Tenants and café owners who cannot put a wall switch where they want one need a hanging lamp that they can turn on and off at the lamp itself. The product is a pendant lamp holder with a pull chain, sold with its cord and ceiling rose. An electrician fixes it to an existing ceiling box; the owner adds a lamp and a shade, at a height to suit the shade. It stays in view and should look like warm copper. It hangs indoors in dry rooms, where a filament lamp may keep it hot all evening.

The maker is a lamp-fittings factory that works brass and small plastics. Its moulds open in one straight line, without side slides, and assembly is by hand.

| Need | Target or limit |
|---|---|
| Yearly volume | 50,000 |
| Factory cost, with cord | at most €9 |
| Supply and lamp | 230 V, one E27 lamp to 60 W |
| Shade | 42 mm hole; 2 kg with the lamp |
| Ceiling boxes | screws 50.8, 60 or 70 mm apart |
| Ceiling end, all rigid parts | at most 125 mm across, 45 mm deep |
| Holder, without hanging chain | at most 60 mm across, 120 mm long |
| Normal pull | at most 20 mm and 15 N |
| Hardest pull on the chain | 90 N, with the shade on |
| Torque when fitting a lamp | 2 N m |
| Life | 20,000 pulls |
| Live parts to touchable metal | at least 3 mm |
| Open switch, total air gap | at least 3 mm |
| Standards | IEC 60061 lamp thread; EN 60238 |

**Design reasoning**

**A tug is the real load**

The shade and lamp weigh 20 N, but someone will also yank the chain with 90 N. With about 2 N for the holder, the cord and everything above it see 112 N. Fitting a lamp adds 2 N m of torque, which must reach the housing without passing through the wires. The current is small, 60 W / 230 V = 0.26 A, so insulation and breaking distance size the switch.

**Turning a pull into on and off**

Each pull must reverse the last one. A straight slide could take 20 mm of travel in a 30 mm chamber, but that leaves 10 mm to guide it, and it still needs a second mechanism to alternate. A wheel does both jobs. The chain lies at 7 mm radius, so 125° of turn uses 15 mm of chain. Two sprung pawls under the wheel push a four-tooth rotor through 90°, which leaves 35° to spare.

A stainless torsion spring returns the wheel: 0.7 mm wire, ten turns, 6.4 mm mean diameter. Its rate is 190,000 × 0.7⁴ / (64 × 6.4 × 10) = 11 N mm per radian. Wound 55° at rest and 180° at full pull, it draws the chain with 1.5 to 5 N.

A lug on the wheel meets the ends of a slot and takes any harder pull. At 90 N it carries 90 × 7 / 9.2 = 68 N on a face of 2.4 × 1.5 mm, or 19 MPa.

**Breaking the circuit twice**

One gap of 3 mm would need twice the lift of two 1.5 mm gaps, and so twice the bending in the same spring. I use two phosphor bronze leaves and a brass bridge between them. The bridge covers two of the rotor's four cam lobes; the other two are bare plastic. The leaves fall off a step at every change, so the switch breaks as well as makes with a snap, whatever the speed of the hand.

The rotor is flame-retardant glass-filled polyester. The chain wheel is flame-retardant glass-filled nylon and separates the metal chain from the live bridge.

**An insert that can stand the lamp's heat**

Two phenolic bodies hold the switch and lamp contacts, because phenolic does not soften beside a hot lamp. They part at the chain's own level. Each half then forms half the seat of the chain guide, and neither mould needs a slide.

The brass screw shell has the E27 thread, 26.7 mm major and 24.5 mm minor diameter. A moulded pad stops the lamp before it crushes the centre contact. Both wire terminals rise through the upper body, so the cord can be wired after the bodies are closed. Spring washers under the rivets' curled ends keep the joints tight as the phenolic shrinks.

Two ears, 8 mm wide, sit in notches of the housing. At 2 N m each takes about 48 N on roughly 0.7 × 3.6 mm, or 19 MPa.

**A housing that passes through the shade**

The skirt is 40 mm across, to pass the 42 mm hole. The 43 mm body above it would catch such a hole by only 0.5 mm a side, so two 47 mm rings clamp the shade from both sides and set its height. With a 42 mm body, a terminal screw could come within 2.9 mm of the shell.

The shell is drawn from 1.21 mm brass. It weighs about 82 g before its notches and threads, and the cup's cut-off floor adds some 13 g. Turning it from tube would start with 181 g, so drawing suits the cost aim better. Brass also carries the earth connection and takes copper plating.

The cap has two tabs in further notches of the shell. A threaded ring draws them down, which closes the housing, keys the cap and earths the shell. A sleeve of 0.5 mm pressboard lines the housing.

**Hanging from three kinds of box**

Slots for every box pitch would show if they were cut in the rose. They go in a hidden steel strap instead, staggered so that they take screws 32 to 89 mm apart. Two M4 studs, 75 mm apart, carry the rose.

The rose is 0.91 mm steel, 110 mm across and 20 mm deep; brass would look the same once plated and cost more. A 30 mm washer spreads the cord's pull. Each stud takes 56 N at 22.5 mm from the washer's edge. That moment of 1,260 N mm bends the rose's flat top; whether it keeps its shape after a hard yank is to be tested.

The same nylon cord grip serves at both ends, with two M6 nylon screws across the cord. One alone should hold about 95 N, less than the 112 N of a hard tug.

**What 50,000 a year pays for**

- Rose, shell, cap, screw shell, guide and bell pull are drawn, so they get rounded corners. Holes and notches follow the drawing.
- Terminals, leaves, bridge, centre contact, pawl plate and earth tag come from progressive dies, which bend them past their final angle to allow for springback.
- The phenolic bodies are compression moulded; rotor, wheel and grips are injection moulded. The bodies, the grips and the wheel's tall arbor have draft. The grip's cross holes are drilled and tapped afterwards, as there is no side slide.
- Rings, neck and cap nuts are turned, with bored entries where the mating threads stop short.
- The card parts are cut with steel-rule dies, and the liner is then rolled. The strap is pierced and blanked, and the return spring is coiled.

Screws, studs, rivets, washers, post, bead chain, terminal block and cord are bought.

**Order of assembly**

Rivet the conductors to the lower body. Push the bridge on the rotor and lower it between the leaves. In the upturned upper body, lay post, spring, guide, chain and wheel, and turn the wheel until its lug drops into the slot, which holds the spring wound. Add the pawl plate, close the bodies with two screws and snap on the bell pull.

Stake neck and earth tag into the cap and fit the grip. Lead the cord through ring, cap and insulator, and wire it. Snap the liner onto the insert, drop both into the shell, and tighten the cap ring and grip screws. Run on the shade rings. Last, build the rose and strap and wire the block.

**Check against the brief**

*Fit.* Met: the ceiling end is 110 mm across (limit 125) and 38.5 mm deep with its grip (limit 45). The holder is 52.1 mm across with its chain guide (limit 60), and 103.5 mm long from liner to grip (limit 120). The skirt passes the 42 mm shade hole, and the strap takes all three box pitches. The lamp thread clears the limits of IEC 60061 by only 0.14 mm, so the rolled thread is to be gauged.

*Supply and lamp.* 230 V and 60 W: temperature rise is to be tested.

*Pull.* Travel is met at 15 mm of the 20 mm allowed. Force is to be tested; I estimate 9 to 11 N.

*Hardest pull.* To be tested. With both screws at 0.5 N m, a grip should hold about 2 × 95 = 190 N, against 112 N, but there is no second anchorage. The 190 N is when fresh: nylon creeps in the lamp's heat, and the 2 kg of shade and lamp hang on it for years. The grips must be shown to hold both loads after hot ageing, or a second anchorage be added.

*Lamp torque.* To be tested. The ears are lightly loaded, but the screw shell's floor comes close to yield beside its rivets. Its 0.61 mm brass must be thicker, or the window in it smaller, unless a closer sum finds margin.

*Life.* To be tested. The return spring has the least margin, over the drag of the pawls. If it fails to return the wheel, it needs thicker wire, which stiffens the pull.

*Live parts to metal.* Met, against 3 mm: 3.54 mm from a terminal screw to the shell when centred, and 3.4 mm once the insert takes up its 0.14 mm side play. The liner lies between.

*Open switch.* Missed at worst. The bridge clears two live rivets by 1.55 mm each, 3.1 mm in all. It rests on its boss, as sinking by 0.2 mm would leave only 2.7 mm. The 3.1 mm also needs rivets whose ends curl no higher than drawn; their height and the boss's are to be measured. A pull abandoned half-way can still leave too little. Cam and bridge have to be worked out anew to hold 3 mm wherever the rotor can stop with the switch open, which may stiffen the pull.

*EN 60238.* Not met while the open switch falls short; the rest is to be tested.

*Cost.* Not costed; parts and assembly have to be priced against the €9 before release. The steel rose, drawn shell, card insulation and shared grips, terminals, leaves and shade rings serve it.

*Volume.* The tooling is chosen for 50,000 a year; the hand assembly time is to be tested.

The model that follows does not yet have the new cam and bridge. They hold up its release: the short gap could give a shock.

design.py (build123d, millimetres) builds the pieces and their assembly, and ends with product, the parts list, where each made piece names the folder of its shop programs. Part 1 of 2:

FILE: design.py
"""Pendant kit: ceiling rose, twisted cord and E27 holder with a pull-chain switch; 250 V, 4 A, lamps to 60 W."""
import math

from build123d import *


# A LINE is one face of a sheet, as (x, y, corner radius).
RUN, EDGE, DRAFT, SEAT_DRAFT = 0.2, 0.4, 1, 0.6  # play of moulded fits, chamfers, degrees of draft

# Rose; heights from its rim
ROSE_D, ROSE_H, STUD_X = 110, 20, 37.5
ROSE_LINE = [(0, ROSE_H), (ROSE_D / 2, ROSE_H, 2.5), (ROSE_D / 2, 0)]
ROSE_T, STUD_D, STUD_PITCH, STUD_HOLE, CENTRE_HOLE = 0.91, 4, 0.7, 4.5, 10.5
NUT_D, NUT_H, NUT_DOME, NUT_BASE = 10, 9, 8.5, 2.5
NUT_TAP, NUT_DRILL = 6.1, 7.2  # depths
STRAP_L, STRAP_W, STRAP_T, STRAP_SKEW = 100, 26, 1.9, 9  # lies flat on the ceiling; the house's cable comes in beside it
SLOT_X, SLOT_L, SLOT_Y = 29.5, 34, 6  # for ceiling boxes with screws 50.8 (BS 4568), 60 (DIN 49073) or 70 to 89 apart
STUD_L, EARTH_L, EARTH_X = 25, 8, 23  # clinched in flush, beside the slots
LOAD_WASHER_T, GRIP_WASHER_T = 2.5, 0.9  # the large washer spreads the cord's pull
EARTH_WASHER_T, LUG_T, LUG_Z, HEX_FLATS, HEX_H = 0.5, 0.8, 1.8, 7, 3.2  # M4 washers, lugs and nuts
WELD_Y, WELD_L, WELD_FLANGE = 15, 10, 0.8  # the rose has an earth stud of its own
BLOCK, BLOCK_Y, BLOCK_PITCH, BLOCK_Z = (23, 16, 13), 32, 8, 4  # hangs on its wires; the house's breaker is the fuse

# Cord and grips
CORE_D, LAY = 3, 42
PVC_D, WIRE = 2.2, 0.7  # a 0.75 mm2 core in 105 C PVC inside its braid, and its strands under a screw
GRIP_D, GRIP_H, GRIP_SCREW_D, GRIP_SCREW_Z, GRIP_SCREW_END = 15, 18.5, 6, (5, 13.5), 10.5
GRIP_BORE, GRIP_SCREW_L, GRIP_SCREW_PITCH = 6.8, 10, 1  # each screw squeezes the cord by 1.5
STEM_D, STEM_PITCH, STEM_L = 10, 1, 12  # M10 x 1 lamp thread, which bushes the whole neck

# Holder housing; heights from the skirt's rim, angles from the chain guide
WALL = 1.21
SKIRT_D, SKIRT_H, SKIRT_PITCH, SKIRT_TURNS = 40, 27, 1.25, 21  # passes the 42 mm hole of an E27 shade
THREAD_DEPTH, THREAD_PLAY, FLANK = 0.55, 0.1, math.tan(math.radians(30))
THREAD_TIP = round(SKIRT_PITCH / 2 - (THREAD_DEPTH - THREAD_PLAY) * FLANK, 2)
SHELL_D, CHAIN_Z, GUIDE_SLOT = 43, 45.5, 6.4
SHELL_H, SHELL_PITCH, SHELL_FIT = 62, 0.75, 0.08  # shell and cap ring are each threaded so far off size, for play after plating
CAP_Z, FLANGE_D, TAB_ANGLE = 61, 40.4, 135  # the ring draws the cap's two bare tabs down into the shell, which keys and earths it
KEY_D, KEY_W = 42, 8  # the cap's tabs and the insert's ears lie in square notches of the rim
SHELL_LINE = [(SHELL_D / 2, SHELL_H), (SHELL_D / 2, SKIRT_H + 1.6, 2.5), (SKIRT_D / 2, SKIRT_H - 0.2, 1), (SKIRT_D / 2, 0)]
SHADE_RING_D, SHADE_RING_H, SHADE_RING_Z = 47, 4.5, (16, 6)
RING_D, RING_H, RING_Z, RING_R, RING_MOUTH = 45, 12.3, 52.5, 3.5, 34.6
BAND_D, BAND_H, BAND_Z, KNURL_STARTS, KNURL_DEPTH = 47, 5, 2.5, 90, 0.3
LIP_Z, LIP_D = CAP_Z + WALL - RING_Z, 37.4
RUN_OUT, ENTRY = 1, 2  # male threads end short, so cap ring and neck are bored out at the mouth
CAP_H = 13
CAP_LINE = [(0, CAP_H), (10, CAP_H, 4), (15.5, 8.6, 9), (17.7, WALL, 1.3), (KEY_D / 2, WALL)]
NECK_D, NECK_H, NECK_Z = 15, 8.5, CAP_Z + CAP_H
NECK_SCREW_D, NECK_SCREW_PITCH, NECK_SCREW_L, NECK_SCREW_Z = 3, 0.5, 4, 4.5
SPIGOT_D, SPIGOT_HOLE, STAKE_D, STAKE_H = 12, 12.2, 13.6, 0.8
TAG_D, TAG_W, TAG_BEND_X, TAG_BEND, TAG_ARM, TAG_SCREW = 16, 7, 9.7, 65, 9.8, 6.3  # earth tag; its screw faces the cap's mouth
CLAMP_L, CLAMP_T = 6.6, 0.8  # a square clamp straddles the tag and keeps the strands in
TAG_FACE = Pos(TAG_BEND_X, 0, 0) * Rot(0, TAG_BEND, 0)
CARD, LINER_PROUD = 0.5, 2.5
LINER_R, LINER_SEAM, LINER_WRAP = SKIRT_D / 2 - WALL - 0.05, 270, 357  # slides into the skirt
BARB, BARB_D, BARB_RAMP, LINER_WINDOW = 1, 5, 15, 5  # the slit liner springs over two barbs of the lower body
INSULATOR_D, INSULATOR_HOLE, INSULATOR_Z = 40.2, 28, CAP_Z - CARD
LINER_H, LINER_NOTCH = INSULATOR_Z - CARD, 20  # covers the terminals; degrees to each side of an ear

# Chain, guide and pull
BEAD_D, BEAD_PITCH, LINK_D = 3.2, 4.6, 0.8
GUIDE_D, GUIDE_MOUTH, GUIDE_L, GUIDE_T = 6, 14, 12.8, 0.76
GUIDE_FLANGE, GUIDE_X = 8.6, 15  # trapped between the bodies
GUIDE_LINE = [(GUIDE_MOUTH / 2, GUIDE_L), (6.4, GUIDE_L, 0.8), (5.6, 10.9, 3), (GUIDE_D / 2, 9.6, 1),
              (GUIDE_D / 2, GUIDE_T, 0.8), (GUIDE_FLANGE / 2, GUIDE_T)]
PULL_D, PULL_MOUTH, PULL_L, PULL_T = 10, 13, 7.5, 0.46
PULL_LINE = [(PULL_MOUTH / 2, PULL_L), (PULL_D / 2, PULL_L, 1.3), (PULL_D / 2, 0, 4.5), (0, 0)]
PULL_SNAP, PULL_TURN = 0.7, 220  # the last link snaps into a slit of the rim
PULL_SLIT, PULL_HOLE, BEAD_SEAT = 0.9, 1.8, 1.85  # the slit widens toward the crown, where the last bead sits

# Switch insert: bodies
BODY_D, BODY_Z, CHAMBER_D, FLOOR, BOSS_D, PILLAR_D = 36, 27.5, 30, 5.5, 8.2, 12
COVER_H, TRACK_D, TRACK_H, TOWER_D, TOWER_H, WELL_D, WELL_H = 6, 21.4, 2, 16, 12.5, 8.2, 7.5
SCREEN_R, SCREEN_H, CHEEK_W = 12.1, 6, 11.4  # a wall between terminals and chain, and cheeks beside each terminal screw
EAR_Z, EAR_H, EAR_ROOT, EAR_ANGLE = 56.5, 3.6, 17, 45  # carry the insert, and take the lamp's torque on their flanks
LINER_ROOM = 0.25  # between the ears and the floors of the liner's notches, so that both barbs click in
LINER_SEAT = EAR_Z - LINER_ROOM
RIB_D, RIB_W, PIP_R, PIP_D, PIP_H = 40.3, 11, 15.5, 3, 0.55  # the rib centres the insert; its pips spring the card, which holds it down
SCREW_R, SCREW_ANGLE, SCREW_HOLE, PILOT_D, PILOT_H = 15.2, 135, 2.4, 2, 8
POST_D, POST_HOLE, POST_L, POST_Z = 3, 3.15, 26, 31.5
POST_ROOM = 0.8  # the bodies close over the longest ISO 2338 pin

# Switch insert: conductors
E27_PITCH, E27_MAJOR, E27_MINOR, E27_TURNS = 3.629, 26.7, 24.5, 4  # IEC 60061 E27 holder thread
E27_T, E27_PLAIN, E27_RUN_OUT = 0.61, 7.5, 1
WINDOW_X, WINDOW_W, NOTCH_W, NOTCH_H = -7.1, 10, 14, 7  # clear the live rivet and the centre contact
E27_R, E27_L = (E27_MAJOR + E27_MINOR) / 4, E27_PLAIN + E27_RUN_OUT + E27_TURNS * E27_PITCH
E27_LINE = [(0, 0), (E27_R + E27_T, 0, 1.9), (E27_R + E27_T, -E27_L)]
CONTACT_T, CONTACT_W, CONTACT_X, CONTACT_KNEE = 0.46, 5, 5, 14  # drawn free; a lamp lifts it 2 to its stop, against 3 N
CONTACT_TIP, CONTACT_DEEP, CONTACT_SLOPE = -2, 5.6, 6.5  # its arm falls from the knee to the tip
EYE_D, EYE_HOLE = 8.4, 5.4  # rivet and anvil pass through the arm
CONTACT_DROP = CONTACT_DEEP + (CONTACT_KNEE - CONTACT_TIP) * math.tan(math.radians(CONTACT_SLOPE))
CONTACT_LINE = [(CONTACT_X, 0), (CONTACT_KNEE, 0, 1.9), (CONTACT_KNEE, -CONTACT_DEEP, 1.9), (CONTACT_TIP, -CONTACT_DROP, 2), (CONTACT_TIP - 1.5, 0.4 - CONTACT_DROP)]
PAD_D, PAD_H, COLLAR_D = 6, 3.5, 8  # the lamp's stop, and a collar as high round the live rivet
RIVET_D, RIVET_R, RIVET_HOLE, RIVET_GRIP, RIVET_Z, FOOT_W, STRIP = 2.5, 8, 2.65, 4.6, 28.5, 7, 0.3
WAVE_T = 0.5  # spring washers keep the joints tight as the bakelite shrinks
TERMINAL_T, TERMINAL_BEND, TERMINAL_R, TERMINAL_SCREW_Z = 1.52, 1.25, 13.85, 24  # rises through the upper body
TERMINAL_SCREW_D, TERMINAL_PITCH, TERMINAL_SCREW_L, HEAD_D, HEAD_H = 3.5, 0.6, 5, 7, 2  # IEC 60238 screw terminal of an E27 holder
LEAF_R, LEAF_H, LEAF_W, BLADE_W, BLADE_TIP, LEAF_FREE = 12, 6, 3, 3, 1.3, 7.5  # presses on the brass with 0.6 to 1.5 N
LEAF_Z, NEUTRAL_Z = RIVET_Z + RIVET_GRIP - WAVE_T - STRIP, BODY_Z + RIVET_GRIP - WAVE_T - E27_T
LIVE, NEUTRAL = 180, 90  # angles of the terminals
POLES = ((LIVE, LEAF_Z - TERMINAL_T), (NEUTRAL, NEUTRAL_Z - TERMINAL_T))

# Switch insert: cam and ratchet
# The bridge covers two of the four lobes up to their crests: the blades fall off a step to break as well as to make
CAM_R, CAM_CREST, BARE_R, BARE_CREST = 6.5, 8, 6, 8.4  # foot and crest under the brass and of a bare lobe; each gap opens to 1.5 at once
CAM_STEP, CAM_KNEE, CAM_BEND = 1.5, 4.4, 5.5
BRASS_LOBE, BARE_LOBE = ([(crest, CAM_STEP), (CAM_KNEE, foot, CAM_BEND), (-CAM_STEP, foot)] for foot, crest in ((CAM_R, CAM_CREST), (BARE_R, BARE_CREST)))
ROTOR_Z, CAM_H, DISC_D, DISC_T, HUB_D = 36.1, 2.4, 20, 1.5, 7.6
NOSE_D, NOSE_H, STUB_D = 9.4, 2, 5.6  # the nose parts the blades as the rotor goes in, a quarter turn from here
BRIDGE_D, BRIDGE_BEND = 8.4, 0.75
TEETH, TOOTH_H, TOOTH_L = 4, 1, 3.5
PAWL_ROOT, PAWL_BEND, PAWL_TIP, PAWL_Y, PAWL_W, PAWL_DROP = 6.9, 6.5, 4.5, 6.1, 1.6, 2
PAWL_LIFT, PAWL_FREE = 5, 1.5  # degrees over a tooth, and of preload
PLATE_W, PLATE_HOLE = 8.4, 6
PEG_D, PEG_H, PEG_X = 2, 1, 5.2  # pegs key the pawl plate to the wheel
PAWL_Z = ROTOR_Z + CAM_H + DISC_T + PAWL_DROP
WHEEL_Z, WHEEL_D, WHEEL_T, DRUM_H = PAWL_Z + STRIP, 20.8, 1.5, 3.2
GATE_FLAT = 0.6  # sinks the gate's vestige inside the wheel's rim, clear of the upper body's wall
ARBOR_D, ARBOR_H = 5.2, 12
CHAIN_R, ANCHOR, WOUND_BEADS = 7, 139, 6  # two beads stay on the drum at full pull
BEAD_ANGLE = math.degrees(2 * math.asin(BEAD_PITCH / 2 / CHAIN_R))
SWING, STOP_R, STOP_H, STOP_START, STOP_END = 125, 8, 5.2, 85, 115  # the wheel's lug swings in a slot
SPRING_WIRE, SPRING_R, SPRING_TURNS, SPRING_PITCH, SPRING_LEG = 0.7, 3.2, 10, 0.8, 4.2
SPRING_Z, SPRING_FREE = WHEEL_Z + WHEEL_T + 0.55, 55  # draws the chain in with 1.5 to 5 N
STROKE, STEP = round(BEAD_PITCH * SWING / BEAD_ANGLE, 1), 360 / TEETH

HOLDER = Pos(0, 0, SHADE_RING_D / 2) * Rot(0, 0, 13.5) * Rot(-90, 0, 0) * Rot(0, 0, -140)
ROSE = Pos(-162, 45, 0) * Rot(0, 0, 103)
NECK_TURN, GRIP_TURN, TAG_TURN = 94, -25, -45
CORD_WAY = [(-29, 111, 23), (-41, 126, 22), (-66, 143, 20), (-104, 154, 20), (-142, 148, 23), (-171, 125, 28), (-186, 88, 30), (-180, 50, 27), (-152, 18, 24),
            (-129, 5, 24), (-106, -2, 13), (-78, 8, 4), (-58, 34, 4), (-48, 70, 4), (-54, 107, 4), (-76, 131, 6), (-109, 141, 10), (-143, 132, 18), (-164, 108, 27),
            (-168, 84, 33), (-158, 58, 28), (-135, 31, 24), (-114, 17, 24), (-90, 10, 16), (-67, 17, 11), (-45, 39, 4), (-34, 66, 4), (-34, 99, 4), (-46, 124, 6),
            (-73, 145, 9), (-107, 151, 12), (-140, 143, 16), (-167, 120, 22), (-176, 89, 35), (-171, 66, 46), (-165, 51, 48)]
CHAIN_WAY = [(-35, 37, 43), (-39, 32, 40), (-42, 26, 31), (-47, 19, 21), (-56, 13, 13), (-71, 6, 8), (-83, -3, 2.5), (-86, -12, 1.7), (-81, -22, 1.7),
             (-69, -29, 1.7), (-55, -35, 1.7), (-41, -43, 1.7), (-33, -49, 2.2), (-26, -49, 4.4), (-20, -46, 6.5)]
TAIL_WAY = [(TERMINAL_R + WIRE / 2, 2), (TERMINAL_R, 4.5), (11.5, 6.5), (5, 11)]  # from a terminal's screw

ON = (Align.CENTER, Align.CENTER, Align.MIN)
OUT = (Align.MIN, Align.CENTER)


def band(line, t):
    """Section of sheet t thick, on the right of a line."""
    with BuildSketch() as s:
        with BuildLine():
            FilletPolyline([p[:2] for p in line], radius=[p[2] for p in line[1:-1]])
            offset(amount=t, side=Side.RIGHT)
        make_face()
    return s.sketch


def sector(inner, outer, start, end):
    with BuildSketch() as s:
        with BuildLine():
            a, b = CenterArc((0, 0), outer, start, end - start), CenterArc((0, 0), inner, start, end - start)
            Line(a @ 0, b @ 0)
            Line(a @ 1, b @ 1)
        make_face()
    return s.sketch


def knurl(d, h):
    """A band with a rolled diamond knurl, two diamonds high."""
    lean = math.degrees(math.atan2(math.pi * d / KNURL_STARTS, h / 2))
    with BuildPart() as groove:
        with BuildSketch():
            Polygon((-KNURL_DEPTH, 0), (0.1, -0.5), (0.1, 0.5), align=None)
        extrude(amount=h, both=True)
    with BuildPart() as p:
        Cylinder(d / 2, h, align=ON)
        chamfer(p.edges().filter_by(GeomType.CIRCLE), EDGE)
        for hand in (1, -1):
            with PolarLocations(d / 2, KNURL_STARTS, hand), Locations(Pos(0, 0, h / 2) * Rot(hand * lean, 0, 0)):
                add(groove.part, mode=Mode.SUBTRACT, clean=False)
    return p.part


def thread_turn(root, way):
    """One turn of the skirt's 60 degree groove; it opens outward (1) or inward (-1) from the radius root."""
    deep = THREAD_DEPTH + 0.1
    tip, mouth = THREAD_TIP / 2, THREAD_TIP / 2 + deep * FLANK
    with BuildPart() as p:
        with BuildLine():
            Helix(SKIRT_PITCH, SKIRT_PITCH, root)
        with BuildSketch(Plane.XZ):
            Polygon((root, -tip), (root + way * deep, -mouth), (root + way * deep, mouth), (root, tip), align=None)
        sweep(is_frenet=True)
    return p.part


def make_rose():
    with BuildPart() as p:
        with BuildSketch(Plane.XZ):
            add(band(ROSE_LINE, ROSE_T))
        revolve(axis=Axis.Z)
        Hole(CENTRE_HOLE / 2)
        with PolarLocations(STUD_X, 2):
            Hole(STUD_HOLE / 2)
    return p.part


def make_cap_nut():
    core = (STUD_D - STUD_PITCH) / 2
    with BuildPart() as p:
        Cylinder(NUT_D / 2, NUT_BASE, align=ON)  # its fine knurl is drawn plain
        Cylinder(NUT_DOME / 2, NUT_H - NUT_DOME / 2, align=ON)
        with Locations((0, 0, NUT_H - NUT_DOME / 2)):
            Sphere(NUT_DOME / 2, arc_size1=0, align=ON)
        with BuildSketch(Plane.XZ):
            Polygon((0, 0), (STUD_D / 2, 0), (STUD_D / 2, NUT_TAP), (core, NUT_TAP), (core, NUT_DRILL), (0, NUT_DRILL + 0.6 * core), align=None)
        revolve(axis=Axis.Z, mode=Mode.SUBTRACT)
    return p.part


def make_strap():
    with BuildPart() as p:
        with BuildSketch():
            RectangleRounded(STRAP_L, STRAP_W, 3)
            with Locations((SLOT_X, -SLOT_Y), (-SLOT_X, SLOT_Y)):
                SlotOverall(SLOT_L, STUD_HOLE, mode=Mode.SUBTRACT)
        extrude(amount=STRAP_T)
        with PolarLocations(STUD_X, 2, STRAP_SKEW):
            Hole(STUD_D / 2)
        with Locations((EARTH_X, SLOT_Y)):
            Hole(STUD_D / 2)
    return p.part


def make_cord_grip(threaded=True):
    with BuildPart() as p:
        with BuildSketch():
            Circle(GRIP_D / 2)
        extrude(amount=GRIP_H, taper=SEAT_DRAFT)
        fillet(p.edges().sort_by(Axis.Z)[-1], 0.8)
        with BuildSketch(Plane.XY.offset(-STEM_L)):
            Circle(STEM_D / 2)
        extrude(amount=STEM_L, taper=0 if threaded else -SEAT_DRAFT)
        with BuildSketch(Plane.XY.offset(-STEM_L)):
            Circle(GRIP_BORE / 2)
        extrude(amount=STEM_L + GRIP_H, taper=-SEAT_DRAFT, mode=Mode.SUBTRACT)
        if threaded:
            with BuildSketch(Plane.YZ), Locations([(0, z) for z in GRIP_SCREW_Z]):
                Circle(GRIP_SCREW_D / 2)
            extrude(amount=GRIP_D, mode=Mode.SUBTRACT)
    return p.part


def make_shell():
    with BuildPart() as p:
        with BuildSketch(Plane.XZ):
            add(band(SHELL_LINE, WALL))
        revolve(axis=Axis.Z)
        with BuildSketch(Plane.YZ):
            SlotCenterPoint((0, SHELL_H), (0, CHAIN_Z), GUIDE_SLOT)
        extrude(amount=SHELL_D, mode=Mode.SUBTRACT)
        with Locations(Pos(0, 0, EAR_Z) * Rot(0, 0, EAR_ANGLE), Pos(0, 0, CAP_Z) * Rot(0, 0, TAB_ANGLE)):  # notches
            Box(2 * SHELL_D, KEY_W + RUN, SHELL_H, align=ON, mode=Mode.SUBTRACT)
        with Locations([(0, 0, k * SKIRT_PITCH) for k in range(-1, SKIRT_TURNS)]):
            add(thread_turn(SKIRT_D / 2 - THREAD_DEPTH, 1), mode=Mode.SUBTRACT, clean=False)
    return p.part


def make_shade_ring():
    with BuildPart() as tap:
        with Locations((0, 0, -2 * SKIRT_PITCH)):
            Cylinder(SKIRT_D / 2 - THREAD_DEPTH + THREAD_PLAY, 8 * SKIRT_PITCH, align=ON)
        with Locations([(0, 0, k * SKIRT_PITCH) for k in range(-1, 5)]):
            add(thread_turn(SKIRT_D / 2 + THREAD_PLAY, -1), clean=False)
    with BuildPart() as p:
        add(knurl(SHADE_RING_D, SHADE_RING_H), clean=False)
        add(tap.part, mode=Mode.SUBTRACT, clean=False)
    return p.part


def make_cap_ring():
    with BuildPart() as p:
        Cylinder(RING_D / 2, RING_H, align=ON)
        fillet(p.edges().sort_by(Axis.Z)[-1], RING_R)
        chamfer(p.edges().sort_by(Axis.Z)[0], EDGE)
        with Locations((0, 0, BAND_Z)):
            add(knurl(BAND_D, BAND_H))
        with BuildSketch(Plane.XZ):
            Polygon((0, 0), (SHELL_D / 2, 0), (SHELL_D / 2, LIP_Z), (LIP_D / 2, LIP_Z), (RING_MOUTH / 2, RING_H), (0, RING_H), align=None)
        revolve(axis=Axis.Z, mode=Mode.SUBTRACT)
        Cylinder((SHELL_D + RUN) / 2, ENTRY, align=ON, mode=Mode.SUBTRACT)
    return p.part


def make_cap():
    with BuildPart() as p:
        with BuildSketch(Plane.XZ):
            add(band(CAP_LINE, WALL))
        revolve(axis=Axis.Z)
        with BuildSketch():
            Circle(FLANGE_D / 2)
            Rectangle(SHELL_D, KEY_W, rotation=TAB_ANGLE)
        extrude(amount=CAP_H, mode=Mode.INTERSECT)
        Hole(SPIGOT_HOLE / 2)
    return p.part


def make_neck(staked=True):
    tail = STAKE_H * (STAKE_D**2 - STEM_D**2) / (SPIGOT_D**2 - STEM_D**2)
    with BuildPart() as p:
        Cylinder(NECK_D / 2, NECK_H, align=ON)
        chamfer(p.edges().sort_by(Axis.Z)[-1], EDGE)
        with BuildSketch():
            Circle(SPIGOT_D / 2)
        extrude(amount=-WALL - TERMINAL_T)
        with BuildSketch(Plane.XY.offset(-WALL - TERMINAL_T)):  # rim staked over cap and earth tag
            Circle((STAKE_D if staked else SPIGOT_D) / 2)
        extrude(amount=-(STAKE_H if staked else tail))
        with Locations((0, 0, NECK_H)):
            CounterBoreHole(STEM_D / 2, (STEM_D + RUN) / 2, ENTRY)
        with BuildSketch(Plane.YZ), Locations((0, NECK_SCREW_Z)):
            Circle(NECK_SCREW_D / 2)
        extrude(amount=NECK_D, mode=Mode.SUBTRACT)
    return p.part


def make_earth_tag():
    tip = (TAG_FACE * Pos(TAG_ARM, 0, 0)).position
    with BuildPart() as p:
        with BuildSketch(Plane.XZ):
            add(band([(0, 0), (TAG_BEND_X, 0, TERMINAL_BEND + TERMINAL_T), (tip.X, tip.Z)], TERMINAL_T))
        extrude(amount=TAG_W / 2, both=True)
        with BuildSketch():
            Circle(TAG_D / 2)
        extrude(amount=-TERMINAL_T)
        Hole(SPIGOT_HOLE / 2)
        with Locations(TAG_FACE * Pos(TAG_SCREW, 0, 0)):
            Hole(TERMINAL_SCREW_D / 2, TERMINAL_T)
    return p.part


def make_cap_insulator():
    with BuildPart() as p:
        Cylinder(INSULATOR_D / 2, CARD, align=ON)
        Hole(INSULATOR_HOLE / 2)
    return p.part

def make_liner():
    with BuildPart() as p:
        with BuildSketch(Plane.XY.offset(-LINER_PROUD)):
            add(sector(LINER_R - CARD, LINER_R, LINER_SEAM, LINER_SEAM + LINER_WRAP))
        extrude(amount=LINER_PROUD + LINER_H, dir=(0, 0, 1))
        with BuildSketch(Plane.XY.offset(LINER_SEAT)), PolarLocations(0, 2, EAR_ANGLE):
            add(sector(EAR_ROOT, SHELL_D / 2, -LINER_NOTCH, LINER_NOTCH))
        extrude(amount=LINER_ROOM + EAR_H, dir=(0, 0, 1), mode=Mode.SUBTRACT)
        with BuildSketch(Plane.YZ):
            SlotCenterPoint((0, SHELL_H), (0, CHAIN_Z), GUIDE_SLOT)
        extrude(amount=SKIRT_D, mode=Mode.SUBTRACT)
        with BuildSketch(Plane.YZ.rotated((0, 0, SCREW_ANGLE))), Locations((0, CHAIN_Z - LINER_WINDOW / 2)):
            RectangleRounded(LINER_WINDOW, LINER_WINDOW, CARD)
        extrude(amount=SKIRT_D, both=True, mode=Mode.SUBTRACT)
    return p.part


def guide_seat():
    """Room for the guide, its flange and the chain, half in each body."""
    bore = GUIDE_D / 2 - GUIDE_T
    with BuildPart() as p:
        with Locations(Plane.YZ.offset(GUIDE_X - 0.1)):
            Cylinder(GUIDE_FLANGE / 2 + RUN, 2 * GUIDE_T, align=ON)
            Cylinder((GUIDE_D + RUN) / 2, GUIDE_L / 2, align=ON)
        with BuildSketch():  # opens toward the side where the chain leaves the wheel, so that it bears on brass only
            Polygon((GUIDE_X, -GUIDE_D / 2), (GUIDE_X, bore), (CHAIN_R, bore), (CHAIN_R, -CHAIN_R), align=None)
        extrude(amount=bore, both=True)
    return p.part


def make_lower_body():
    top = CHAIN_Z - BODY_Z
    with BuildPart() as chamber:
        with BuildSketch(Plane.XY.offset(top)):
            Circle(CHAMBER_D / 2)
        extrude(amount=FLOOR - top, taper=DRAFT)
        with BuildSketch(Plane.XY.offset(FLOOR)), Locations([Rot(0, 0, a) * Pos(SCREEN_R + 2 * RUN, 0) for a in (0, SCREW_ANGLE, SCREW_ANGLE + 180)]):
            Circle(PILLAR_D / 2, align=OUT)  # pillars for the guide and both screws
        extrude(amount=top, taper=DRAFT, mode=Mode.SUBTRACT)
    with BuildPart() as p:
        with BuildSketch(Plane.XY.offset(top)):
            Circle(BODY_D / 2)
        extrude(amount=-top, taper=DRAFT)
        with BuildSketch(Plane.XY.offset(top)), PolarLocations((BODY_D - BARB_D) / 2 + BARB, 2, SCREW_ANGLE):
            Circle(BARB_D / 2)
        extrude(amount=-LINER_WINDOW, taper=BARB_RAMP)
        add(chamber.part, mode=Mode.SUBTRACT)
        with BuildSketch(Plane.XY.offset(FLOOR)):
            Circle(BOSS_D / 2)
        extrude(amount=ROTOR_Z - BRIDGE_BEND - BODY_Z - FLOOR, taper=SEAT_DRAFT)  # the bridge rests on it
        with Locations((0, 0, ROTOR_Z - NOSE_H - BODY_Z)):
            Cylinder((STUB_D + RUN) / 2, NOSE_H, align=ON, mode=Mode.SUBTRACT)
        with BuildSketch(Plane.XY.offset(POST_Z - BODY_Z)):
            Circle(POST_HOLE / 2)
        extrude(amount=top, taper=-SEAT_DRAFT, mode=Mode.SUBTRACT)
        for (angle, z), reach in zip((*POLES, (LIVE + 180, LEAF_Z)), (TERMINAL_R, TERMINAL_R, LEAF_R)):  # pockets key terminals and leaves
            with BuildSketch(Rot(0, 0, angle) * Pos(RIVET_R, 0, z - BODY_Z)):
                Circle((FOOT_W + RUN) / 2)
                Rectangle(reach - RIVET_R + RUN, FOOT_W + RUN, align=OUT)
            extrude(amount=BODY_Z + FLOOR - z, taper=-DRAFT, mode=Mode.SUBTRACT)
        with BuildSketch(), Locations((CONTACT_X - 2 * RUN, 0)):  # the centre contact slides in from the side
            Rectangle(BODY_D / 2, CONTACT_W + RUN, align=OUT)
        extrude(amount=RIVET_Z + CONTACT_T - BODY_Z, mode=Mode.SUBTRACT)
        with BuildSketch():
            with Locations((CONTACT_TIP, 0)):
                Circle(PAD_D / 2, align=OUT)
            with PolarLocations(RIVET_R, 1, LIVE):
                Circle(COLLAR_D / 2)
        extrude(amount=-PAD_H, taper=DRAFT)
        for angle, z, depth in ((LIVE, RIVET_Z, -FLOOR), (NEUTRAL + 180, NEUTRAL_Z, FLOOR)):  # seats of two rivets' heads
            with BuildSketch(Plane.XY.offset(z - BODY_Z)), PolarLocations(RIVET_R, 1, angle):
                Circle(RIVET_D + RUN / 2)
            extrude(amount=depth, taper=-SEAT_DRAFT, mode=Mode.SUBTRACT)
        with PolarLocations(RIVET_R, 4):
            Hole(RIVET_HOLE / 2)
        with Locations((0, 0, top)):
            add(guide_seat(), mode=Mode.SUBTRACT)
        with BuildSketch(Plane.XY.offset(top)), PolarLocations(SCREW_R, 2, SCREW_ANGLE):
            Circle(PILOT_D / 2)
        extrude(amount=-PILOT_H, taper=SEAT_DRAFT, mode=Mode.SUBTRACT)
    return p.part


def under_ears():
    """Room under both ears; the body's face leans in toward the split there, so that the mould draws."""
    with BuildPart() as p:
        with BuildSketch(Plane.XY.offset(EAR_Z - CHAIN_Z)), PolarLocations(EAR_ROOT, 2, EAR_ANGLE):
            Rectangle(KEY_W, 2 * KEY_W, align=OUT)
        extrude(amount=CHAIN_Z - EAR_Z, taper=-DRAFT)
    return p.part


def make_upper_body():
    ear, back = EAR_Z - CHAIN_Z, SCREEN_R + RUN / 2
    with BuildPart() as p:
        with BuildSketch():
            Circle(BODY_D / 2)
        extrude(amount=COVER_H, taper=DRAFT)
        with BuildSketch():
            Circle(TOWER_D / 2)
            with Locations([Rot(0, 0, angle) for angle, _ in POLES]):
                Rectangle(EAR_ROOT, CHEEK_W, align=OUT)
        extrude(amount=TOWER_H, taper=DRAFT)
        for d, w in ((RIB_D, RIB_W), (KEY_D, KEY_W)):  # the rib, and the ears that stand out of its ends
            with BuildSketch(Plane.XY.offset(ear)) as plan:
                Circle(d / 2)
                Rectangle(SHELL_D, w, rotation=EAR_ANGLE, mode=Mode.INTERSECT)
            extrude(amount=EAR_H, taper=SEAT_DRAFT)
            extrude(plan.sketch, amount=-ear, taper=-SEAT_DRAFT)
        add(under_ears(), mode=Mode.SUBTRACT)
        with Locations((0, 0, ear + EAR_H)), PolarLocations(PIP_R, 2, EAR_ANGLE):
            Cylinder(PIP_D / 2, PIP_H, align=ON)
        for angle, z in POLES:  # a slot for the terminal, a pocket that fences its screw's head, and one for the tip
            screw = z + TERMINAL_SCREW_Z - CHAIN_Z
            for start, floor, length, width in ((back, 0, TERMINAL_T + 3 * RUN, FOOT_W), (back, screw - HEAD_D / 2 - RUN, HEAD_D, HEAD_D + RUN),
                                                (TOWER_D / 2, screw - TERMINAL_SCREW_D / 2 - 2 * RUN, TERMINAL_SCREW_L, TERMINAL_SCREW_D + 3 * RUN)):
                with BuildSketch(Rot(0, 0, angle) * Pos(start, 0, floor)):
                    Rectangle(length, width + RUN, align=OUT)
                extrude(amount=ear + EAR_H, taper=-SEAT_DRAFT, mode=Mode.SUBTRACT)
        with BuildSketch():
            add(sector(TRACK_D / 2, SCREEN_R, NEUTRAL - 45, LIVE + 45))
        extrude(amount=SCREEN_H, dir=(0, 0, -1), taper=SEAT_DRAFT)
        with BuildSketch():  # the slot's ends stop the wheel, and hold the spring wound while the bodies are closed
            add(sector(STOP_R - 2 * RUN, TRACK_D / 2, STOP_START, STOP_END + SWING))
        extrude(amount=WHEEL_Z + WHEEL_T + STOP_H + 2 * RUN - CHAIN_Z, dir=(0, 0, 1), taper=SEAT_DRAFT, mode=Mode.SUBTRACT)
        with BuildSketch():  # well for the spring, with a slot for its leg
            Circle(WELL_D / 2)
            with Locations((SPRING_R + SPRING_WIRE / 2 + 0.12, 0)):
                Rectangle(1.5, SPRING_LEG + 0.5, align=Align.MAX)
        extrude(amount=WELL_H, taper=DRAFT, mode=Mode.SUBTRACT)
        for d, end in ((TRACK_D, TRACK_H), (ARBOR_D + 2 * RUN, WHEEL_Z + ARBOR_H + RUN - CHAIN_Z), (POST_D + 2 * RUN, POST_Z + POST_L + POST_ROOM - CHAIN_Z)):
            with BuildSketch():
                Circle(d / 2)
            extrude(amount=end, taper=SEAT_DRAFT, mode=Mode.SUBTRACT)
        add(guide_seat(), mode=Mode.SUBTRACT)
        with BuildSketch(), PolarLocations(SCREW_R, 2, SCREW_ANGLE):
            Circle(SCREW_HOLE / 2)
        extrude(amount=COVER_H, taper=-SEAT_DRAFT, mode=Mode.SUBTRACT)
    return p.part


def shell_window():
    """Outline that the screw shell's floor loses; it breaks through the wall on one side only."""
    with BuildSketch() as s:
        SlotCenterPoint((RIVET_R, 0), (WINDOW_X, 0), WINDOW_W)
        SlotCenterPoint((BODY_D / 2, 0), (RIVET_R, 0), NOTCH_W)
    return s.sketch


def make_screw_shell(rolled=True):
    throw, half, top = (E27_MAJOR - E27_MINOR) / 4, E27_PITCH / 2, -E27_PLAIN - E27_RUN_OUT
    arcs = 2 * E27_TURNS + 3
    with BuildPart() as half_turn:  # of the wall, with the round thread rolled through it
        with BuildSketch(Plane.XZ):
            with BuildLine():
                for r in (E27_R, E27_R + E27_T):
                    for k in range(arcs):
                        SagittaArc((r, -k * half), (r, -(k + 1) * half), throw * (-1) ** k)
                for z in (0, -arcs * half):
                    Line((E27_R, z), (E27_R + E27_T, z))
            make_face()
        with BuildLine():
            Helix(E27_PITCH, half, E27_R)
        sweep(is_frenet=True)
    with BuildPart() as thread:
        with Locations([Pos(0, 0, top + (k + 0.5) * half) * Rot(0, 0, 180 * k) for k in (0, 1)]):
            add(half_turn.part)
        with Locations((0, 0, -E27_L)):
            Cylinder(BODY_D / 2, E27_L + top, align=ON, mode=Mode.INTERSECT)
        add(Solid.extrude(thread.faces().sort_by(Axis.Z)[-1], (-0.9 * throw, 0, E27_RUN_OUT)))  # run-out
    with BuildPart() as p:
        with BuildSketch(Plane.XZ):
            add(band(E27_LINE, E27_T))
        revolve(axis=Axis.Z)
        extrude(shell_window(), amount=-NOTCH_H, mode=Mode.SUBTRACT)
        with PolarLocations(RIVET_R, 2, NEUTRAL):
            Hole(RIVET_HOLE / 2)
        if rolled:
            split(bisect_by=Plane.XY.offset(-E27_PLAIN))
            add(thread.part)
    return p.part


def make_centre_contact():
    reach = (CONTACT_KNEE - RIVET_R) / math.cos(math.radians(CONTACT_SLOPE))
    eye = Pos(CONTACT_KNEE, 0, -CONTACT_DEEP) * Rot(0, -CONTACT_SLOPE, 0) * Pos(-reach, 0, 0)
    with BuildPart() as p:
        with BuildSketch(Plane.XZ):
            add(band(CONTACT_LINE, CONTACT_T))
        extrude(amount=CONTACT_W / 2, both=True)
        with Locations(eye):
            Cylinder(EYE_D / 2, CONTACT_T, align=ON)
            Hole(EYE_HOLE / 2, CONTACT_T)
        with Locations((RIVET_R, 0, 0)):
            Hole(RIVET_HOLE / 2, CONTACT_T)
    return p.part


def bracket(reach, height, width, t, r):
    """A round foot about its rivet, with an upright whose outer face lies at reach."""
    with BuildPart() as p:
        with BuildSketch(Plane.XZ.offset(FOOT_W / 2)):
            add(band([(reach, height), (reach, 0, r + t), (RIVET_R, 0)], t))
        extrude(amount=width, dir=(0, 1, 0))
        with BuildSketch(), Locations((RIVET_R, 0)):
            Circle(FOOT_W / 2)
            split(bisect_by=Plane.YZ.offset(reach - r - 1.5 * t), keep=Keep.BOTTOM)
        extrude(amount=t)
        with Locations((RIVET_R, 0, 0)):
            Hole(RIVET_HOLE / 2)
    return p.part


def make_terminal():
    with BuildPart() as p:
        add(bracket(TERMINAL_R, TERMINAL_SCREW_Z + FOOT_W / 2, FOOT_W, TERMINAL_T, TERMINAL_BEND))
        fillet(p.edges().filter_by(Axis.X).group_by(Axis.Z)[-1], 3)  # leads into the upper body
        with BuildSketch(Plane.YZ), Locations((0, TERMINAL_SCREW_Z)):
            Circle(TERMINAL_SCREW_D / 2)
        extrude(amount=BODY_D, mode=Mode.SUBTRACT)
    return p.part


def make_contact_leaf():
    back = CAM_R + 2 * STRIP
    with BuildPart() as p:
        add(bracket(LEAF_R, LEAF_H, LEAF_W, STRIP, 3 * STRIP))
        with BuildSketch(Plane.XY.offset(LEAF_H - BLADE_W)):  # the blade lies on the bridge, its tip behind a step
            add(band([(BLADE_TIP, back), (LEAF_R, back, 4 * STRIP), (LEAF_R, -FOOT_W / 2)], STRIP))
        extrude(amount=BLADE_W, dir=(0, 0, 1))
    return p.part


def make_bridge():
    side, half, top = CAM_R + STRIP, CAM_STEP - RUN / 2, BRIDGE_BEND + CAM_H - RUN / 2
    with BuildPart() as p:
        with BuildSketch(Plane.YZ):
            add(band([(side, top), (side, 0, BRIDGE_BEND), (-side, 0, BRIDGE_BEND), (-side, top)], STRIP))
        extrude(amount=half, both=True)
        with BuildSketch(Plane.XY.offset(top)), PolarLocations(0, 2):  # each wing wraps a lobe
            add(band([*BRASS_LOBE[:-1], (-half, CAM_R)], STRIP))
        extrude(amount=CAM_H - STRIP, dir=(0, 0, -1))
        Cylinder(BRIDGE_D / 2, STRIP, align=ON)
        Hole((STUB_D + RUN) / 2)
    return p.part


def lobe(line):
    """A quarter of the cam; it rises from the foot of one step to the crest of the next."""
    with BuildSketch() as s:
        Polygon((-CAM_STEP, CAM_STEP), *[point[:2] for point in line], align=None)
        fillet(s.vertices().sort_by(Axis.X)[-2], CAM_BEND)
    return s.sketch


def make_rotor():
    deck = CAM_H + DISC_T
    with BuildPart() as tooth:
        with BuildSketch(Plane.XZ.offset(PAWL_Y)), Locations((PAWL_TIP, deck)):
            Polygon((0, 0), (TOOTH_L, 0), (0.3, TOOTH_H), (0, TOOTH_H), align=None)
        extrude(amount=PAWL_W, both=True)
        Cylinder(DISC_D / 2, 2 * deck, align=ON, mode=Mode.INTERSECT)
    with BuildPart() as p:
        with BuildSketch():
            for line, angle in ((BRASS_LOBE, 0), (BARE_LOBE, STEP)):
                with PolarLocations(0, 2, angle):
                    add(lobe(line))
        extrude(amount=CAM_H, dir=(0, 0, 1))
        with Locations((0, 0, -NOSE_H)):
            Cone(NOSE_D / 2, BARE_R, NOSE_H, align=ON)
            Box(BRIDGE_D + RUN, DISC_D, NOSE_H, align=ON, mode=Mode.SUBTRACT)  # room for the bridge
            Cylinder(STUB_D / 2, NOSE_H + CAM_H, align=ON)
        with Locations((0, 0, CAM_H)):
            Cylinder(DISC_D / 2, DISC_T, align=ON)
            Cylinder(HUB_D / 2, DISC_T + PAWL_DROP - RUN, align=ON)
        with PolarLocations(0, TEETH, SWING - STEP):
            add(tooth.part)
        with Locations((0, 0, deck + PAWL_DROP - RUN)):
            CounterSinkHole((POST_D + RUN) / 2, POST_D / 2 + 2 * EDGE, counter_sink_angle=90)
    return p.part


def make_pawl_plate():
    with BuildPart() as pawl:
        with BuildSketch(Plane.XZ.offset(PAWL_Y)):
            add(band([(PAWL_TIP, 0.1 - PAWL_DROP), (-PAWL_BEND, 0, 1), (-PAWL_ROOT, 0)], STRIP))
        extrude(amount=PAWL_W / 2, both=True)
    with BuildPart() as p:
        with BuildSketch():
            Circle(WHEEL_D / 2)
            with PolarLocations(PLATE_W / 2, 2, 90):
                RectangleRounded(WHEEL_D / 2, 2 * PAWL_ROOT, 0.8, align=OUT, mode=Mode.SUBTRACT)
        extrude(amount=STRIP)
        with PolarLocations(0, 2):
            add(pawl.part)
        Hole(PLATE_HOLE / 2)
        with PolarLocations(PEG_X, 2):
            Hole((PEG_D + RUN) / 2)
    return p.part


def make_chain_wheel():
    drum = CHAIN_R - BEAD_D / 2
    with BuildPart() as p:
        Cylinder(WHEEL_D / 2, WHEEL_T, align=ON)
        split(bisect_by=Plane.YZ.offset(GATE_FLAT - WHEEL_D / 2))
        with BuildSketch(Plane.XY.offset(WHEEL_T)):
            Circle(drum)
            add(sector(drum - 1, WHEEL_D / 2 - 2 * RUN, ANCHOR - 28, ANCHOR + 23))  # with a pocket for the end bead and a slit for its link
            with PolarLocations(CHAIN_R, 1, ANCHOR):
                Circle((BEAD_D + RUN) / 2, mode=Mode.SUBTRACT)
                Rectangle(BEAD_PITCH, 1.1, rotation=109, align=OUT, mode=Mode.SUBTRACT)
            Circle(drum - WHEEL_T, mode=Mode.SUBTRACT)
            with Locations((SPRING_R + SPRING_WIRE / 2, 0)):  # slot for the spring's leg
                Rectangle(1.1, drum, align=(Align.MAX, Align.MIN), mode=Mode.SUBTRACT)
        extrude(amount=DRUM_H, dir=(0, 0, 1))
        with BuildSketch():
            Circle(ARBOR_D / 2)
        extrude(amount=ARBOR_H, taper=SEAT_DRAFT)
        with BuildSketch(Plane.XY.offset(WHEEL_T)):
            add(sector(STOP_R, WHEEL_D / 2, STOP_START, STOP_END))
        extrude(amount=STOP_H, taper=DRAFT)
        with BuildSketch(), PolarLocations(PEG_X, 2):
            Circle(PEG_D / 2)
        extrude(amount=-PEG_H)
        chamfer(p.edges().group_by(Axis.Z)[0], STRIP)
        with BuildSketch():
            Circle((POST_D + RUN) / 2)
        extrude(amount=ARBOR_H, taper=-SEAT_DRAFT, mode=Mode.SUBTRACT)
    return p.part


def make_return_spring():
    with BuildPart() as p:
        with BuildLine() as wire:
            coil = Helix(SPRING_PITCH, SPRING_TURNS * SPRING_PITCH, SPRING_R, lefthand=True)
            leg = Line(coil @ 0 - (coil % 0) * SPRING_LEG, coil @ 0)
            Line(coil @ 1, coil @ 1 + (coil % 1) * SPRING_LEG)
        with BuildSketch(Plane(leg @ 0, z_dir=leg % 0)):
            Circle(SPRING_WIRE / 2)
        sweep(path=wire.wire())
    return p.part


def make_chain_guide(line=GUIDE_LINE):
    with BuildPart() as p:
        with BuildSketch(Plane.XZ):
            add(band(line, GUIDE_T))
        revolve(axis=Axis.Z)
    return p.part


def make_bell_pull():
    rim = PULL_MOUTH / 2 + RUN
    with BuildPart() as p:
        with BuildSketch(Plane.XZ):
            add(band(PULL_LINE, PULL_T))
        revolve(axis=Axis.Z)
        Hole(PULL_HOLE / 2)
        with BuildSketch():
            Polygon((0, -PULL_SLIT / 2), (rim, -PULL_SNAP / 2), (rim, PULL_SNAP / 2), (0, PULL_SLIT / 2), align=None)
        extrude(amount=PULL_L + PULL_T, mode=Mode.SUBTRACT)
    return p.part


def make_chain(beads):
    with BuildPart() as p:
        with Locations(beads):
            Sphere(BEAD_D / 2)
        with Locations([Plane((a + b) / 2, z_dir=b - a) for a, b in zip(beads, beads[1:])]):
            Cylinder(LINK_D / 2, BEAD_PITCH / 2)
    return p.part


def make_screw(d, length, head_d, head_h):
    with BuildPart() as p:
        Cylinder(head_d / 2, head_h, align=ON)
        fillet(p.edges().sort_by(Axis.Z)[-1], head_h / 2)
        with BuildSketch(Plane.XZ, Plane.YZ):  # cross recess
            Polygon((0, head_h / 5), (0.55 * d, head_h), (-0.55 * d, head_h), align=None)
        extrude(amount=d / 8, both=True, mode=Mode.SUBTRACT)
        with BuildSketch():
            Circle(d / 2)
        extrude(amount=-length)
    return p.part


def make_grip_screw():
    with BuildPart() as p:
        with BuildSketch():
            Circle(GRIP_SCREW_D / 2)
        extrude(amount=-GRIP_SCREW_L)
        fillet(p.edges().filter_by(GeomType.CIRCLE), 0.8)
        Box(1, GRIP_SCREW_D, 3, mode=Mode.SUBTRACT)
    return p.part


def make_nut(d, flats, height):
    with BuildPart() as p:
        with BuildSketch():
            RegularPolygon(flats / 2, 6, major_radius=False)
        extrude(amount=height)
        Hole(d / 2)
    return p.part


def make_washer(bore, d, t):
    with BuildPart() as p:
        Cylinder(d / 2, t, align=ON)
        Hole(bore / 2)
    return p.part


def make_earth_lug():
    with BuildPart() as p:
        Cylinder(4, LUG_T, align=ON)
        Box(3, 7, LUG_T, align=(Align.CENTER, Align.MIN, Align.MIN))
        with Locations((0, 8.5, LUG_Z)):
            Cylinder(1.7, 6, rotation=(90, 0, 0))
        Hole(4.3 / 2)
    return p.part

def make_wire_clamp():
    with BuildPart() as p:
        Box(CLAMP_L, TAG_W + RUN + 2 * CLAMP_T, CLAMP_T, align=ON)
        with GridLocations(0, TAG_W + RUN + CLAMP_T, 1, 2):
            Box(CLAMP_L, CLAMP_T, 2 * WIRE, align=(Align.CENTER, Align.CENTER, Align.MAX))
        Hole((TERMINAL_SCREW_D + RUN) / 2)
    return p.part


def make_weld_stud():
    with BuildPart() as p:
        Cylinder(STUD_D / 2, WELD_L, align=ON)
        Cylinder(5.5 / 2, WELD_FLANGE, align=ON)
    return p.part


def make_rivet():
    curl = 0.7
    with BuildPart() as p:
        Cylinder(RIVET_D, RIVET_D / 2, align=ON)
        fillet(p.edges().sort_by(Axis.Z)[-1], 0.6)
        with Locations((0, 0, -RIVET_GRIP - curl)):  # the hollow end, curled over
            Cylinder(RIVET_D / 2, RIVET_GRIP + curl, align=ON)
            Cylinder(2.1, curl, align=ON)
            Hole(0.8, 2 * curl)
    return p.part


def make_pin(d, length):
    with BuildPart() as p:
        Cylinder(d / 2, length, align=ON)
        chamfer(p.edges().filter_by(GeomType.CIRCLE), 0.3)
    return p.part


def make_terminal_block():
    with BuildPart() as p:
        Box(*BLOCK, align=ON)
        with Locations((0, 0, BLOCK_Z)), GridLocations(BLOCK_PITCH, BLOCK[1], 3, 2):
            Cylinder(1.7, 10, rotation=(90, 0, 0), mode=Mode.SUBTRACT)
        with Locations((0, 0, BLOCK[2])), GridLocations(BLOCK_PITCH, 7, 3, 2):
            Hole(2, 4)
        with GridLocations(BLOCK_PITCH, 0, 2, 1):
            Hole(1.4)
    return p.part


def up(z, turn=0):
    """A place on the holder's axis."""
    return HOLDER * Pos(0, 0, z) * Rot(0, 0, turn)


def turned(z):
    """Degrees that carry a shade ring so far along the skirt."""
    return 360 * z / SKIRT_PITCH


def at(place, x=0, y=0, z=0):
    return (place * Pos(x, y, z)).position


def way(place, x=0, y=0, z=0):
    return (at(place, x, y, z) - place.position).normalized()


def lead(points, d, finish):
    ways = [(b - a).normalized() for a, b in zip(points[:1] + points, points[1:] + points[-1:])]
    return {"d": d, "finish": finish, "through": [["frame", p, w] for p, w in zip(points, ways)]}


if __name__ == "__main__":
    ALONG, PULL_WAY, ABOVE = way(HOLDER, z=1), way(HOLDER, x=1), Vector(0, 0, 1)
    FLIP, SIDEWAYS = Rot(180, 0, 0), Rot(0, 90, 0)
    grips = [up(NECK_Z + NECK_H, GRIP_TURN), ROSE * Pos(0, 0, ROSE_H) * Rot(0, 0, -150)]
    terminals = [up(z, a) for a, z in POLES]
    rivets = [head * spot for head in (up(RIVET_Z, LIVE) * FLIP, up(NEUTRAL_Z, NEUTRAL)) for spot in PolarLocations(RIVET_R, 2)]
    tag = up(NECK_Z - WALL, TAG_TURN)
    clamp = tag * TAG_FACE * Pos(TAG_SCREW, 0, -TERMINAL_T - WIRE) * FLIP
    inside = ROSE * Pos(0, 0, ROSE_H - ROSE_T) * FLIP
    weld = inside * Pos(STUD_X, -WELD_Y, 0) * Rot(0, 0, 90)
    strap = ROSE * Rot(0, 0, -STRAP_SKEW)
    earths = [strap * Pos(EARTH_X, SLOT_Y, STRAP_T), weld * Pos(0, 0, WELD_FLANGE + HEX_H)]
    guide = up(CHAIN_Z) * Pos(GUIDE_X, 0, 0) * SIDEWAYS

    wound = [at(up(CHAIN_Z, ANCHOR + k * BEAD_ANGLE), CHAIN_R) for k in range(WOUND_BEADS)]
    tail = Spline([at(up(CHAIN_Z), 6 * BEAD_PITCH), *CHAIN_WAY]).edge()
    beads = [at(up(CHAIN_Z), k * BEAD_PITCH) for k in range(2, 6)] + [tail @ (k * BEAD_PITCH / tail.length) for k in range(int(tail.length / BEAD_PITCH))]
    pull = Plane(beads[-1], z_dir=beads[-1] - beads[-2]).offset(-BEAD_SEAT).location * Rot(0, 0, PULL_TURN)

    # Live, neutral and earth run from the holder's terminals to the block in the rose
    # Each core is listed twice, as PVC and as braid, and is drawn unsqueezed under the screws
    cord = Spline([at(grips[0], z=-STEM_L), at(grips[0]), at(grips[0], z=10), at(grips[0], z=GRIP_H), *CORD_WAY,
                   at(grips[1], z=GRIP_H), at(grips[1], z=10), at(grips[1]), at(grips[1], z=-STEM_L - PVC_D)]).edge()
    steps = 6 * round(cord.length / LAY)
    frames = cord.locations([k / steps for k in range(steps + 1)], frame_method=FrameMethod.CORRECTED)
    holder_ends = [[at(t, r, 0, TERMINAL_SCREW_Z + z) for r, z in TAIL_WAY] for t in terminals]
    holder_ends.append([at(clamp, 0, 2.5, -WIRE / 2), at(clamp, 4.5, 2.5, 0), at(clamp, 4, 5.5, 5), at(tag, 3, -3, -6)])
    poles = [ROSE * Pos(k * BLOCK_PITCH, BLOCK_Y, BLOCK_Z) for k in (-1, 0, 1)]
    cores = []
    for n, (end, pole, colour) in enumerate(zip(holder_ends, poles, ("brown", "blue", "green yellow"))):
        twist = [at(f * Rot(0, 0, 120 * n - 60 * k), CORE_D / math.sqrt(3)) for k, f in enumerate(frames)]
        rose_end = [at(pole, 0, -20, 1), at(pole, 0, -10), at(pole, 0, -3)]
        cores += [lead(end + twist + rose_end, PVC_D, colour + " plastic"), lead(twist, CORE_D, "#5f4317 fabric")]
    for lug in earths:  # from the block's earth pole to strap and rose
        lug_end = [at(lug, x, y, LUG_Z) for x, y in ((-3, 18), (0, 14), (0, 11.5))]
        cores.append(lead([at(poles[2], 0, -3), at(poles[2], 0, -10), *lug_end], PVC_D, "green yellow plastic"))
    link = [["wheel", wound[1], way(up(0, ANCHOR + BEAD_ANGLE), y=1)], ["frame", wound[-1], (beads[0] - wound[-1]).normalized()], ["pull", beads[0], PULL_WAY]]

    shade_ring, nut = make_shade_ring(), make_nut(STUD_D, HEX_FLATS, HEX_H)
    terminal_screw = make_screw(TERMINAL_SCREW_D, TERMINAL_SCREW_L, HEAD_D, HEAD_H)
    assembly = Compound(children=[
        up(0) * make_shell(),  # Shell-1
        *[up(z, turned(z) + 180) * shade_ring for z in SHADE_RING_Z],  # Shade ring
        up(RING_Z) * make_cap_ring(),  # Cap ring-1
        up(CAP_Z) * make_cap(),  # Cap-1
        up(NECK_Z, NECK_TURN) * make_neck(),  # Neck-1
        up(NECK_Z + NECK_SCREW_Z, NECK_TURN) * Pos(STEM_D / 2 + NECK_SCREW_L, 0, 0) * SIDEWAYS * Rot(0, 0, 30) * make_screw(NECK_SCREW_D, NECK_SCREW_L, 5.6, 2.4),  # Neck screw-1
        tag * make_earth_tag(),  # Earth tag-1
        up(INSULATOR_Z) * make_cap_insulator(),  # Cap insulator-1
        up(0) * make_liner(),  # Liner-1
        up(BODY_Z) * make_lower_body(),  # Lower body-1
        up(CHAIN_Z) * make_upper_body(),  # Upper body-1
        *[up(CHAIN_Z + COVER_H) * spot * make_screw(2.2, 13, 4.2, 1.8) for spot in PolarLocations(SCREW_R, 2, SCREW_ANGLE)],  # Body screw
        up(BODY_Z) * make_screw_shell(),  # Screw shell-1
        up(RIVET_Z + CONTACT_T) * make_centre_contact(),  # Centre contact-1
        *[t * make_terminal() for t in terminals],  # Terminal
        *[t * Pos(TERMINAL_R + WIRE, 0, TERMINAL_SCREW_Z) * SIDEWAYS * terminal_screw for t in terminals],  # Terminal screw
        clamp * make_wire_clamp(),  # Wire clamp-1
        clamp * Pos(0, 0, CLAMP_T) * make_washer(3.7, HEAD_D, WAVE_T),  # Tag washer-1
        clamp * Pos(0, 0, CLAMP_T + WAVE_T) * terminal_screw,  # Terminal screw-3
        *[up(LEAF_Z, a) * make_contact_leaf() for a in (LIVE, LIVE + 180)],  # Contact leaf
        *[r * make_rivet() for r in rivets],  # Rivet
        *[r * Pos(0, 0, -RIVET_GRIP) * make_washer(2.7, 6, WAVE_T) for r in rivets],  # Rivet washer
        up(POST_Z) * make_pin(POST_D, POST_L),  # Post-1
        up(ROTOR_Z) * make_rotor(),  # Rotor-1
        up(ROTOR_Z - BRIDGE_BEND) * make_bridge(),  # Bridge-1
        up(PAWL_Z) * make_pawl_plate(),  # Pawl plate-1
        up(WHEEL_Z) * make_chain_wheel(),  # Chain wheel-1
        up(SPRING_Z) * make_return_spring(),  # Return spring-1
        guide * make_chain_guide(),  # Chain guide-1
        Pos(wound[0]) * make_chain([b - wound[0] for b in wound]),  # Chain end-1
        Pos(beads[0]) * make_chain([b - beads[0] for b in beads]),  # Chain-1
        pull * make_bell_pull(),  # Bell pull-1
        *[g * make_cord_grip() for g in grips],  # Cord grip
        *[g * Pos(GRIP_SCREW_END, 0, z) * SIDEWAYS * make_grip_screw() for g in grips for z in GRIP_SCREW_Z],  # Grip screw
        ROSE * make_rose(),  # Rose-1
        inside * make_washer(CENTRE_HOLE, 30, LOAD_WASHER_T),  # Load washer-1
        inside * Pos(0, 0, LOAD_WASHER_T) * make_washer(CENTRE_HOLE, 18, GRIP_WASHER_T),  # Grip washer-1
        inside * Pos(0, 0, LOAD_WASHER_T + GRIP_WASHER_T) * make_nut(STEM_D, 16, 5),  # Grip nut-1
        strap * make_strap(),  # Strap-1
        *[ROSE * Pos(x, 0, 0) * make_pin(STUD_D, STUD_L) for x in (-STUD_X, STUD_X)],  # Stud
        *[inside * Pos(x, 0, 0) * nut for x in (-STUD_X, STUD_X)],  # Back nut
        *[ROSE * Pos(x, 0, ROSE_H) * make_cap_nut() for x in (-STUD_X, STUD_X)],  # Cap nut
        earths[0] * Pos(0, 0, -STRAP_T) * make_pin(STUD_D, EARTH_L),  # Earth screw-1
        weld * make_weld_stud(),  # Earth stud-1
        *[e * make_earth_lug() for e in earths],  # Earth lug
        *[e * Pos(0, 0, LUG_T) * make_washer(4.3, 8, EARTH_WASHER_T) for e in earths],  # Earth washer
        *[e * Pos(0, 0, LUG_T + EARTH_WASHER_T) * nut for e in earths],  # Earth nut
        weld * Pos(0, 0, WELD_FLANGE) * nut,  # Earth nut-3
        ROSE * Pos(0, BLOCK_Y, 0) * make_terminal_block(),  # Terminal block-1
    ])

    def made(folder, material, finish, **more):
        return {"folder": folder, "material": material, "finish": finish, **more}

    def thread(male, d, pitch, start, end):
        return {"male": male, "d": d, "pitch": pitch, "from": [0, 0, start], "to": [0, 0, end]}

    def put(*copies, by=ALONG, travel=40):
        return {"put": copies, "from": by, "travel": travel}

    def earthing(n, by):
        return [put(f"Earth {name}-{n}", by=by) for name in ("lug", "washer", "nut")]

    # The shade rings run from right off the skirt to the last turn of its thread
    runs = [[turned(end - n * SHADE_RING_H - z) for end in (0, (SKIRT_TURNS - 1) * SKIRT_PITCH)] for n, z in enumerate(SHADE_RING_Z, 1)]
    BRUSHED, COPPER, DARK = "#a4634a copper", "#874c39 copper", "#57423c copper"
    product = {
        "name": "Pendant lamp holder with pull chain",
        "yearly": 50000,
        "stands": False, "mounted": ["Strap-1"],
        "spec": {"volts": 230, "watts": 60, "ip": 20, "mates": [["Screw shell-1", "E27"]],
                 "work": [{"drive": "wheel", "by": "hand", "out": "rotor", "travel": STEP}],  # the hand works it through the chain
                 "loads": [{"joint": "pull", "newtons": 90}, {"on": "Shade ring-2", "newtons": 20, "way": -ALONG}]},
        "pieces": {
            "Shell": made("shell", "brass C260", COPPER, threads=[thread(True, SHELL_D, SHELL_PITCH, RING_Z + RUN_OUT, SHELL_H)]),
            "Shade ring": made("shade_ring", "brass C360", DARK),
            "Cap ring": made("cap_ring", "brass C360", COPPER, threads=[thread(False, SHELL_D, SHELL_PITCH, ENTRY, LIP_Z - ENTRY)]),
            "Cap": made("cap", "brass C260", COPPER),
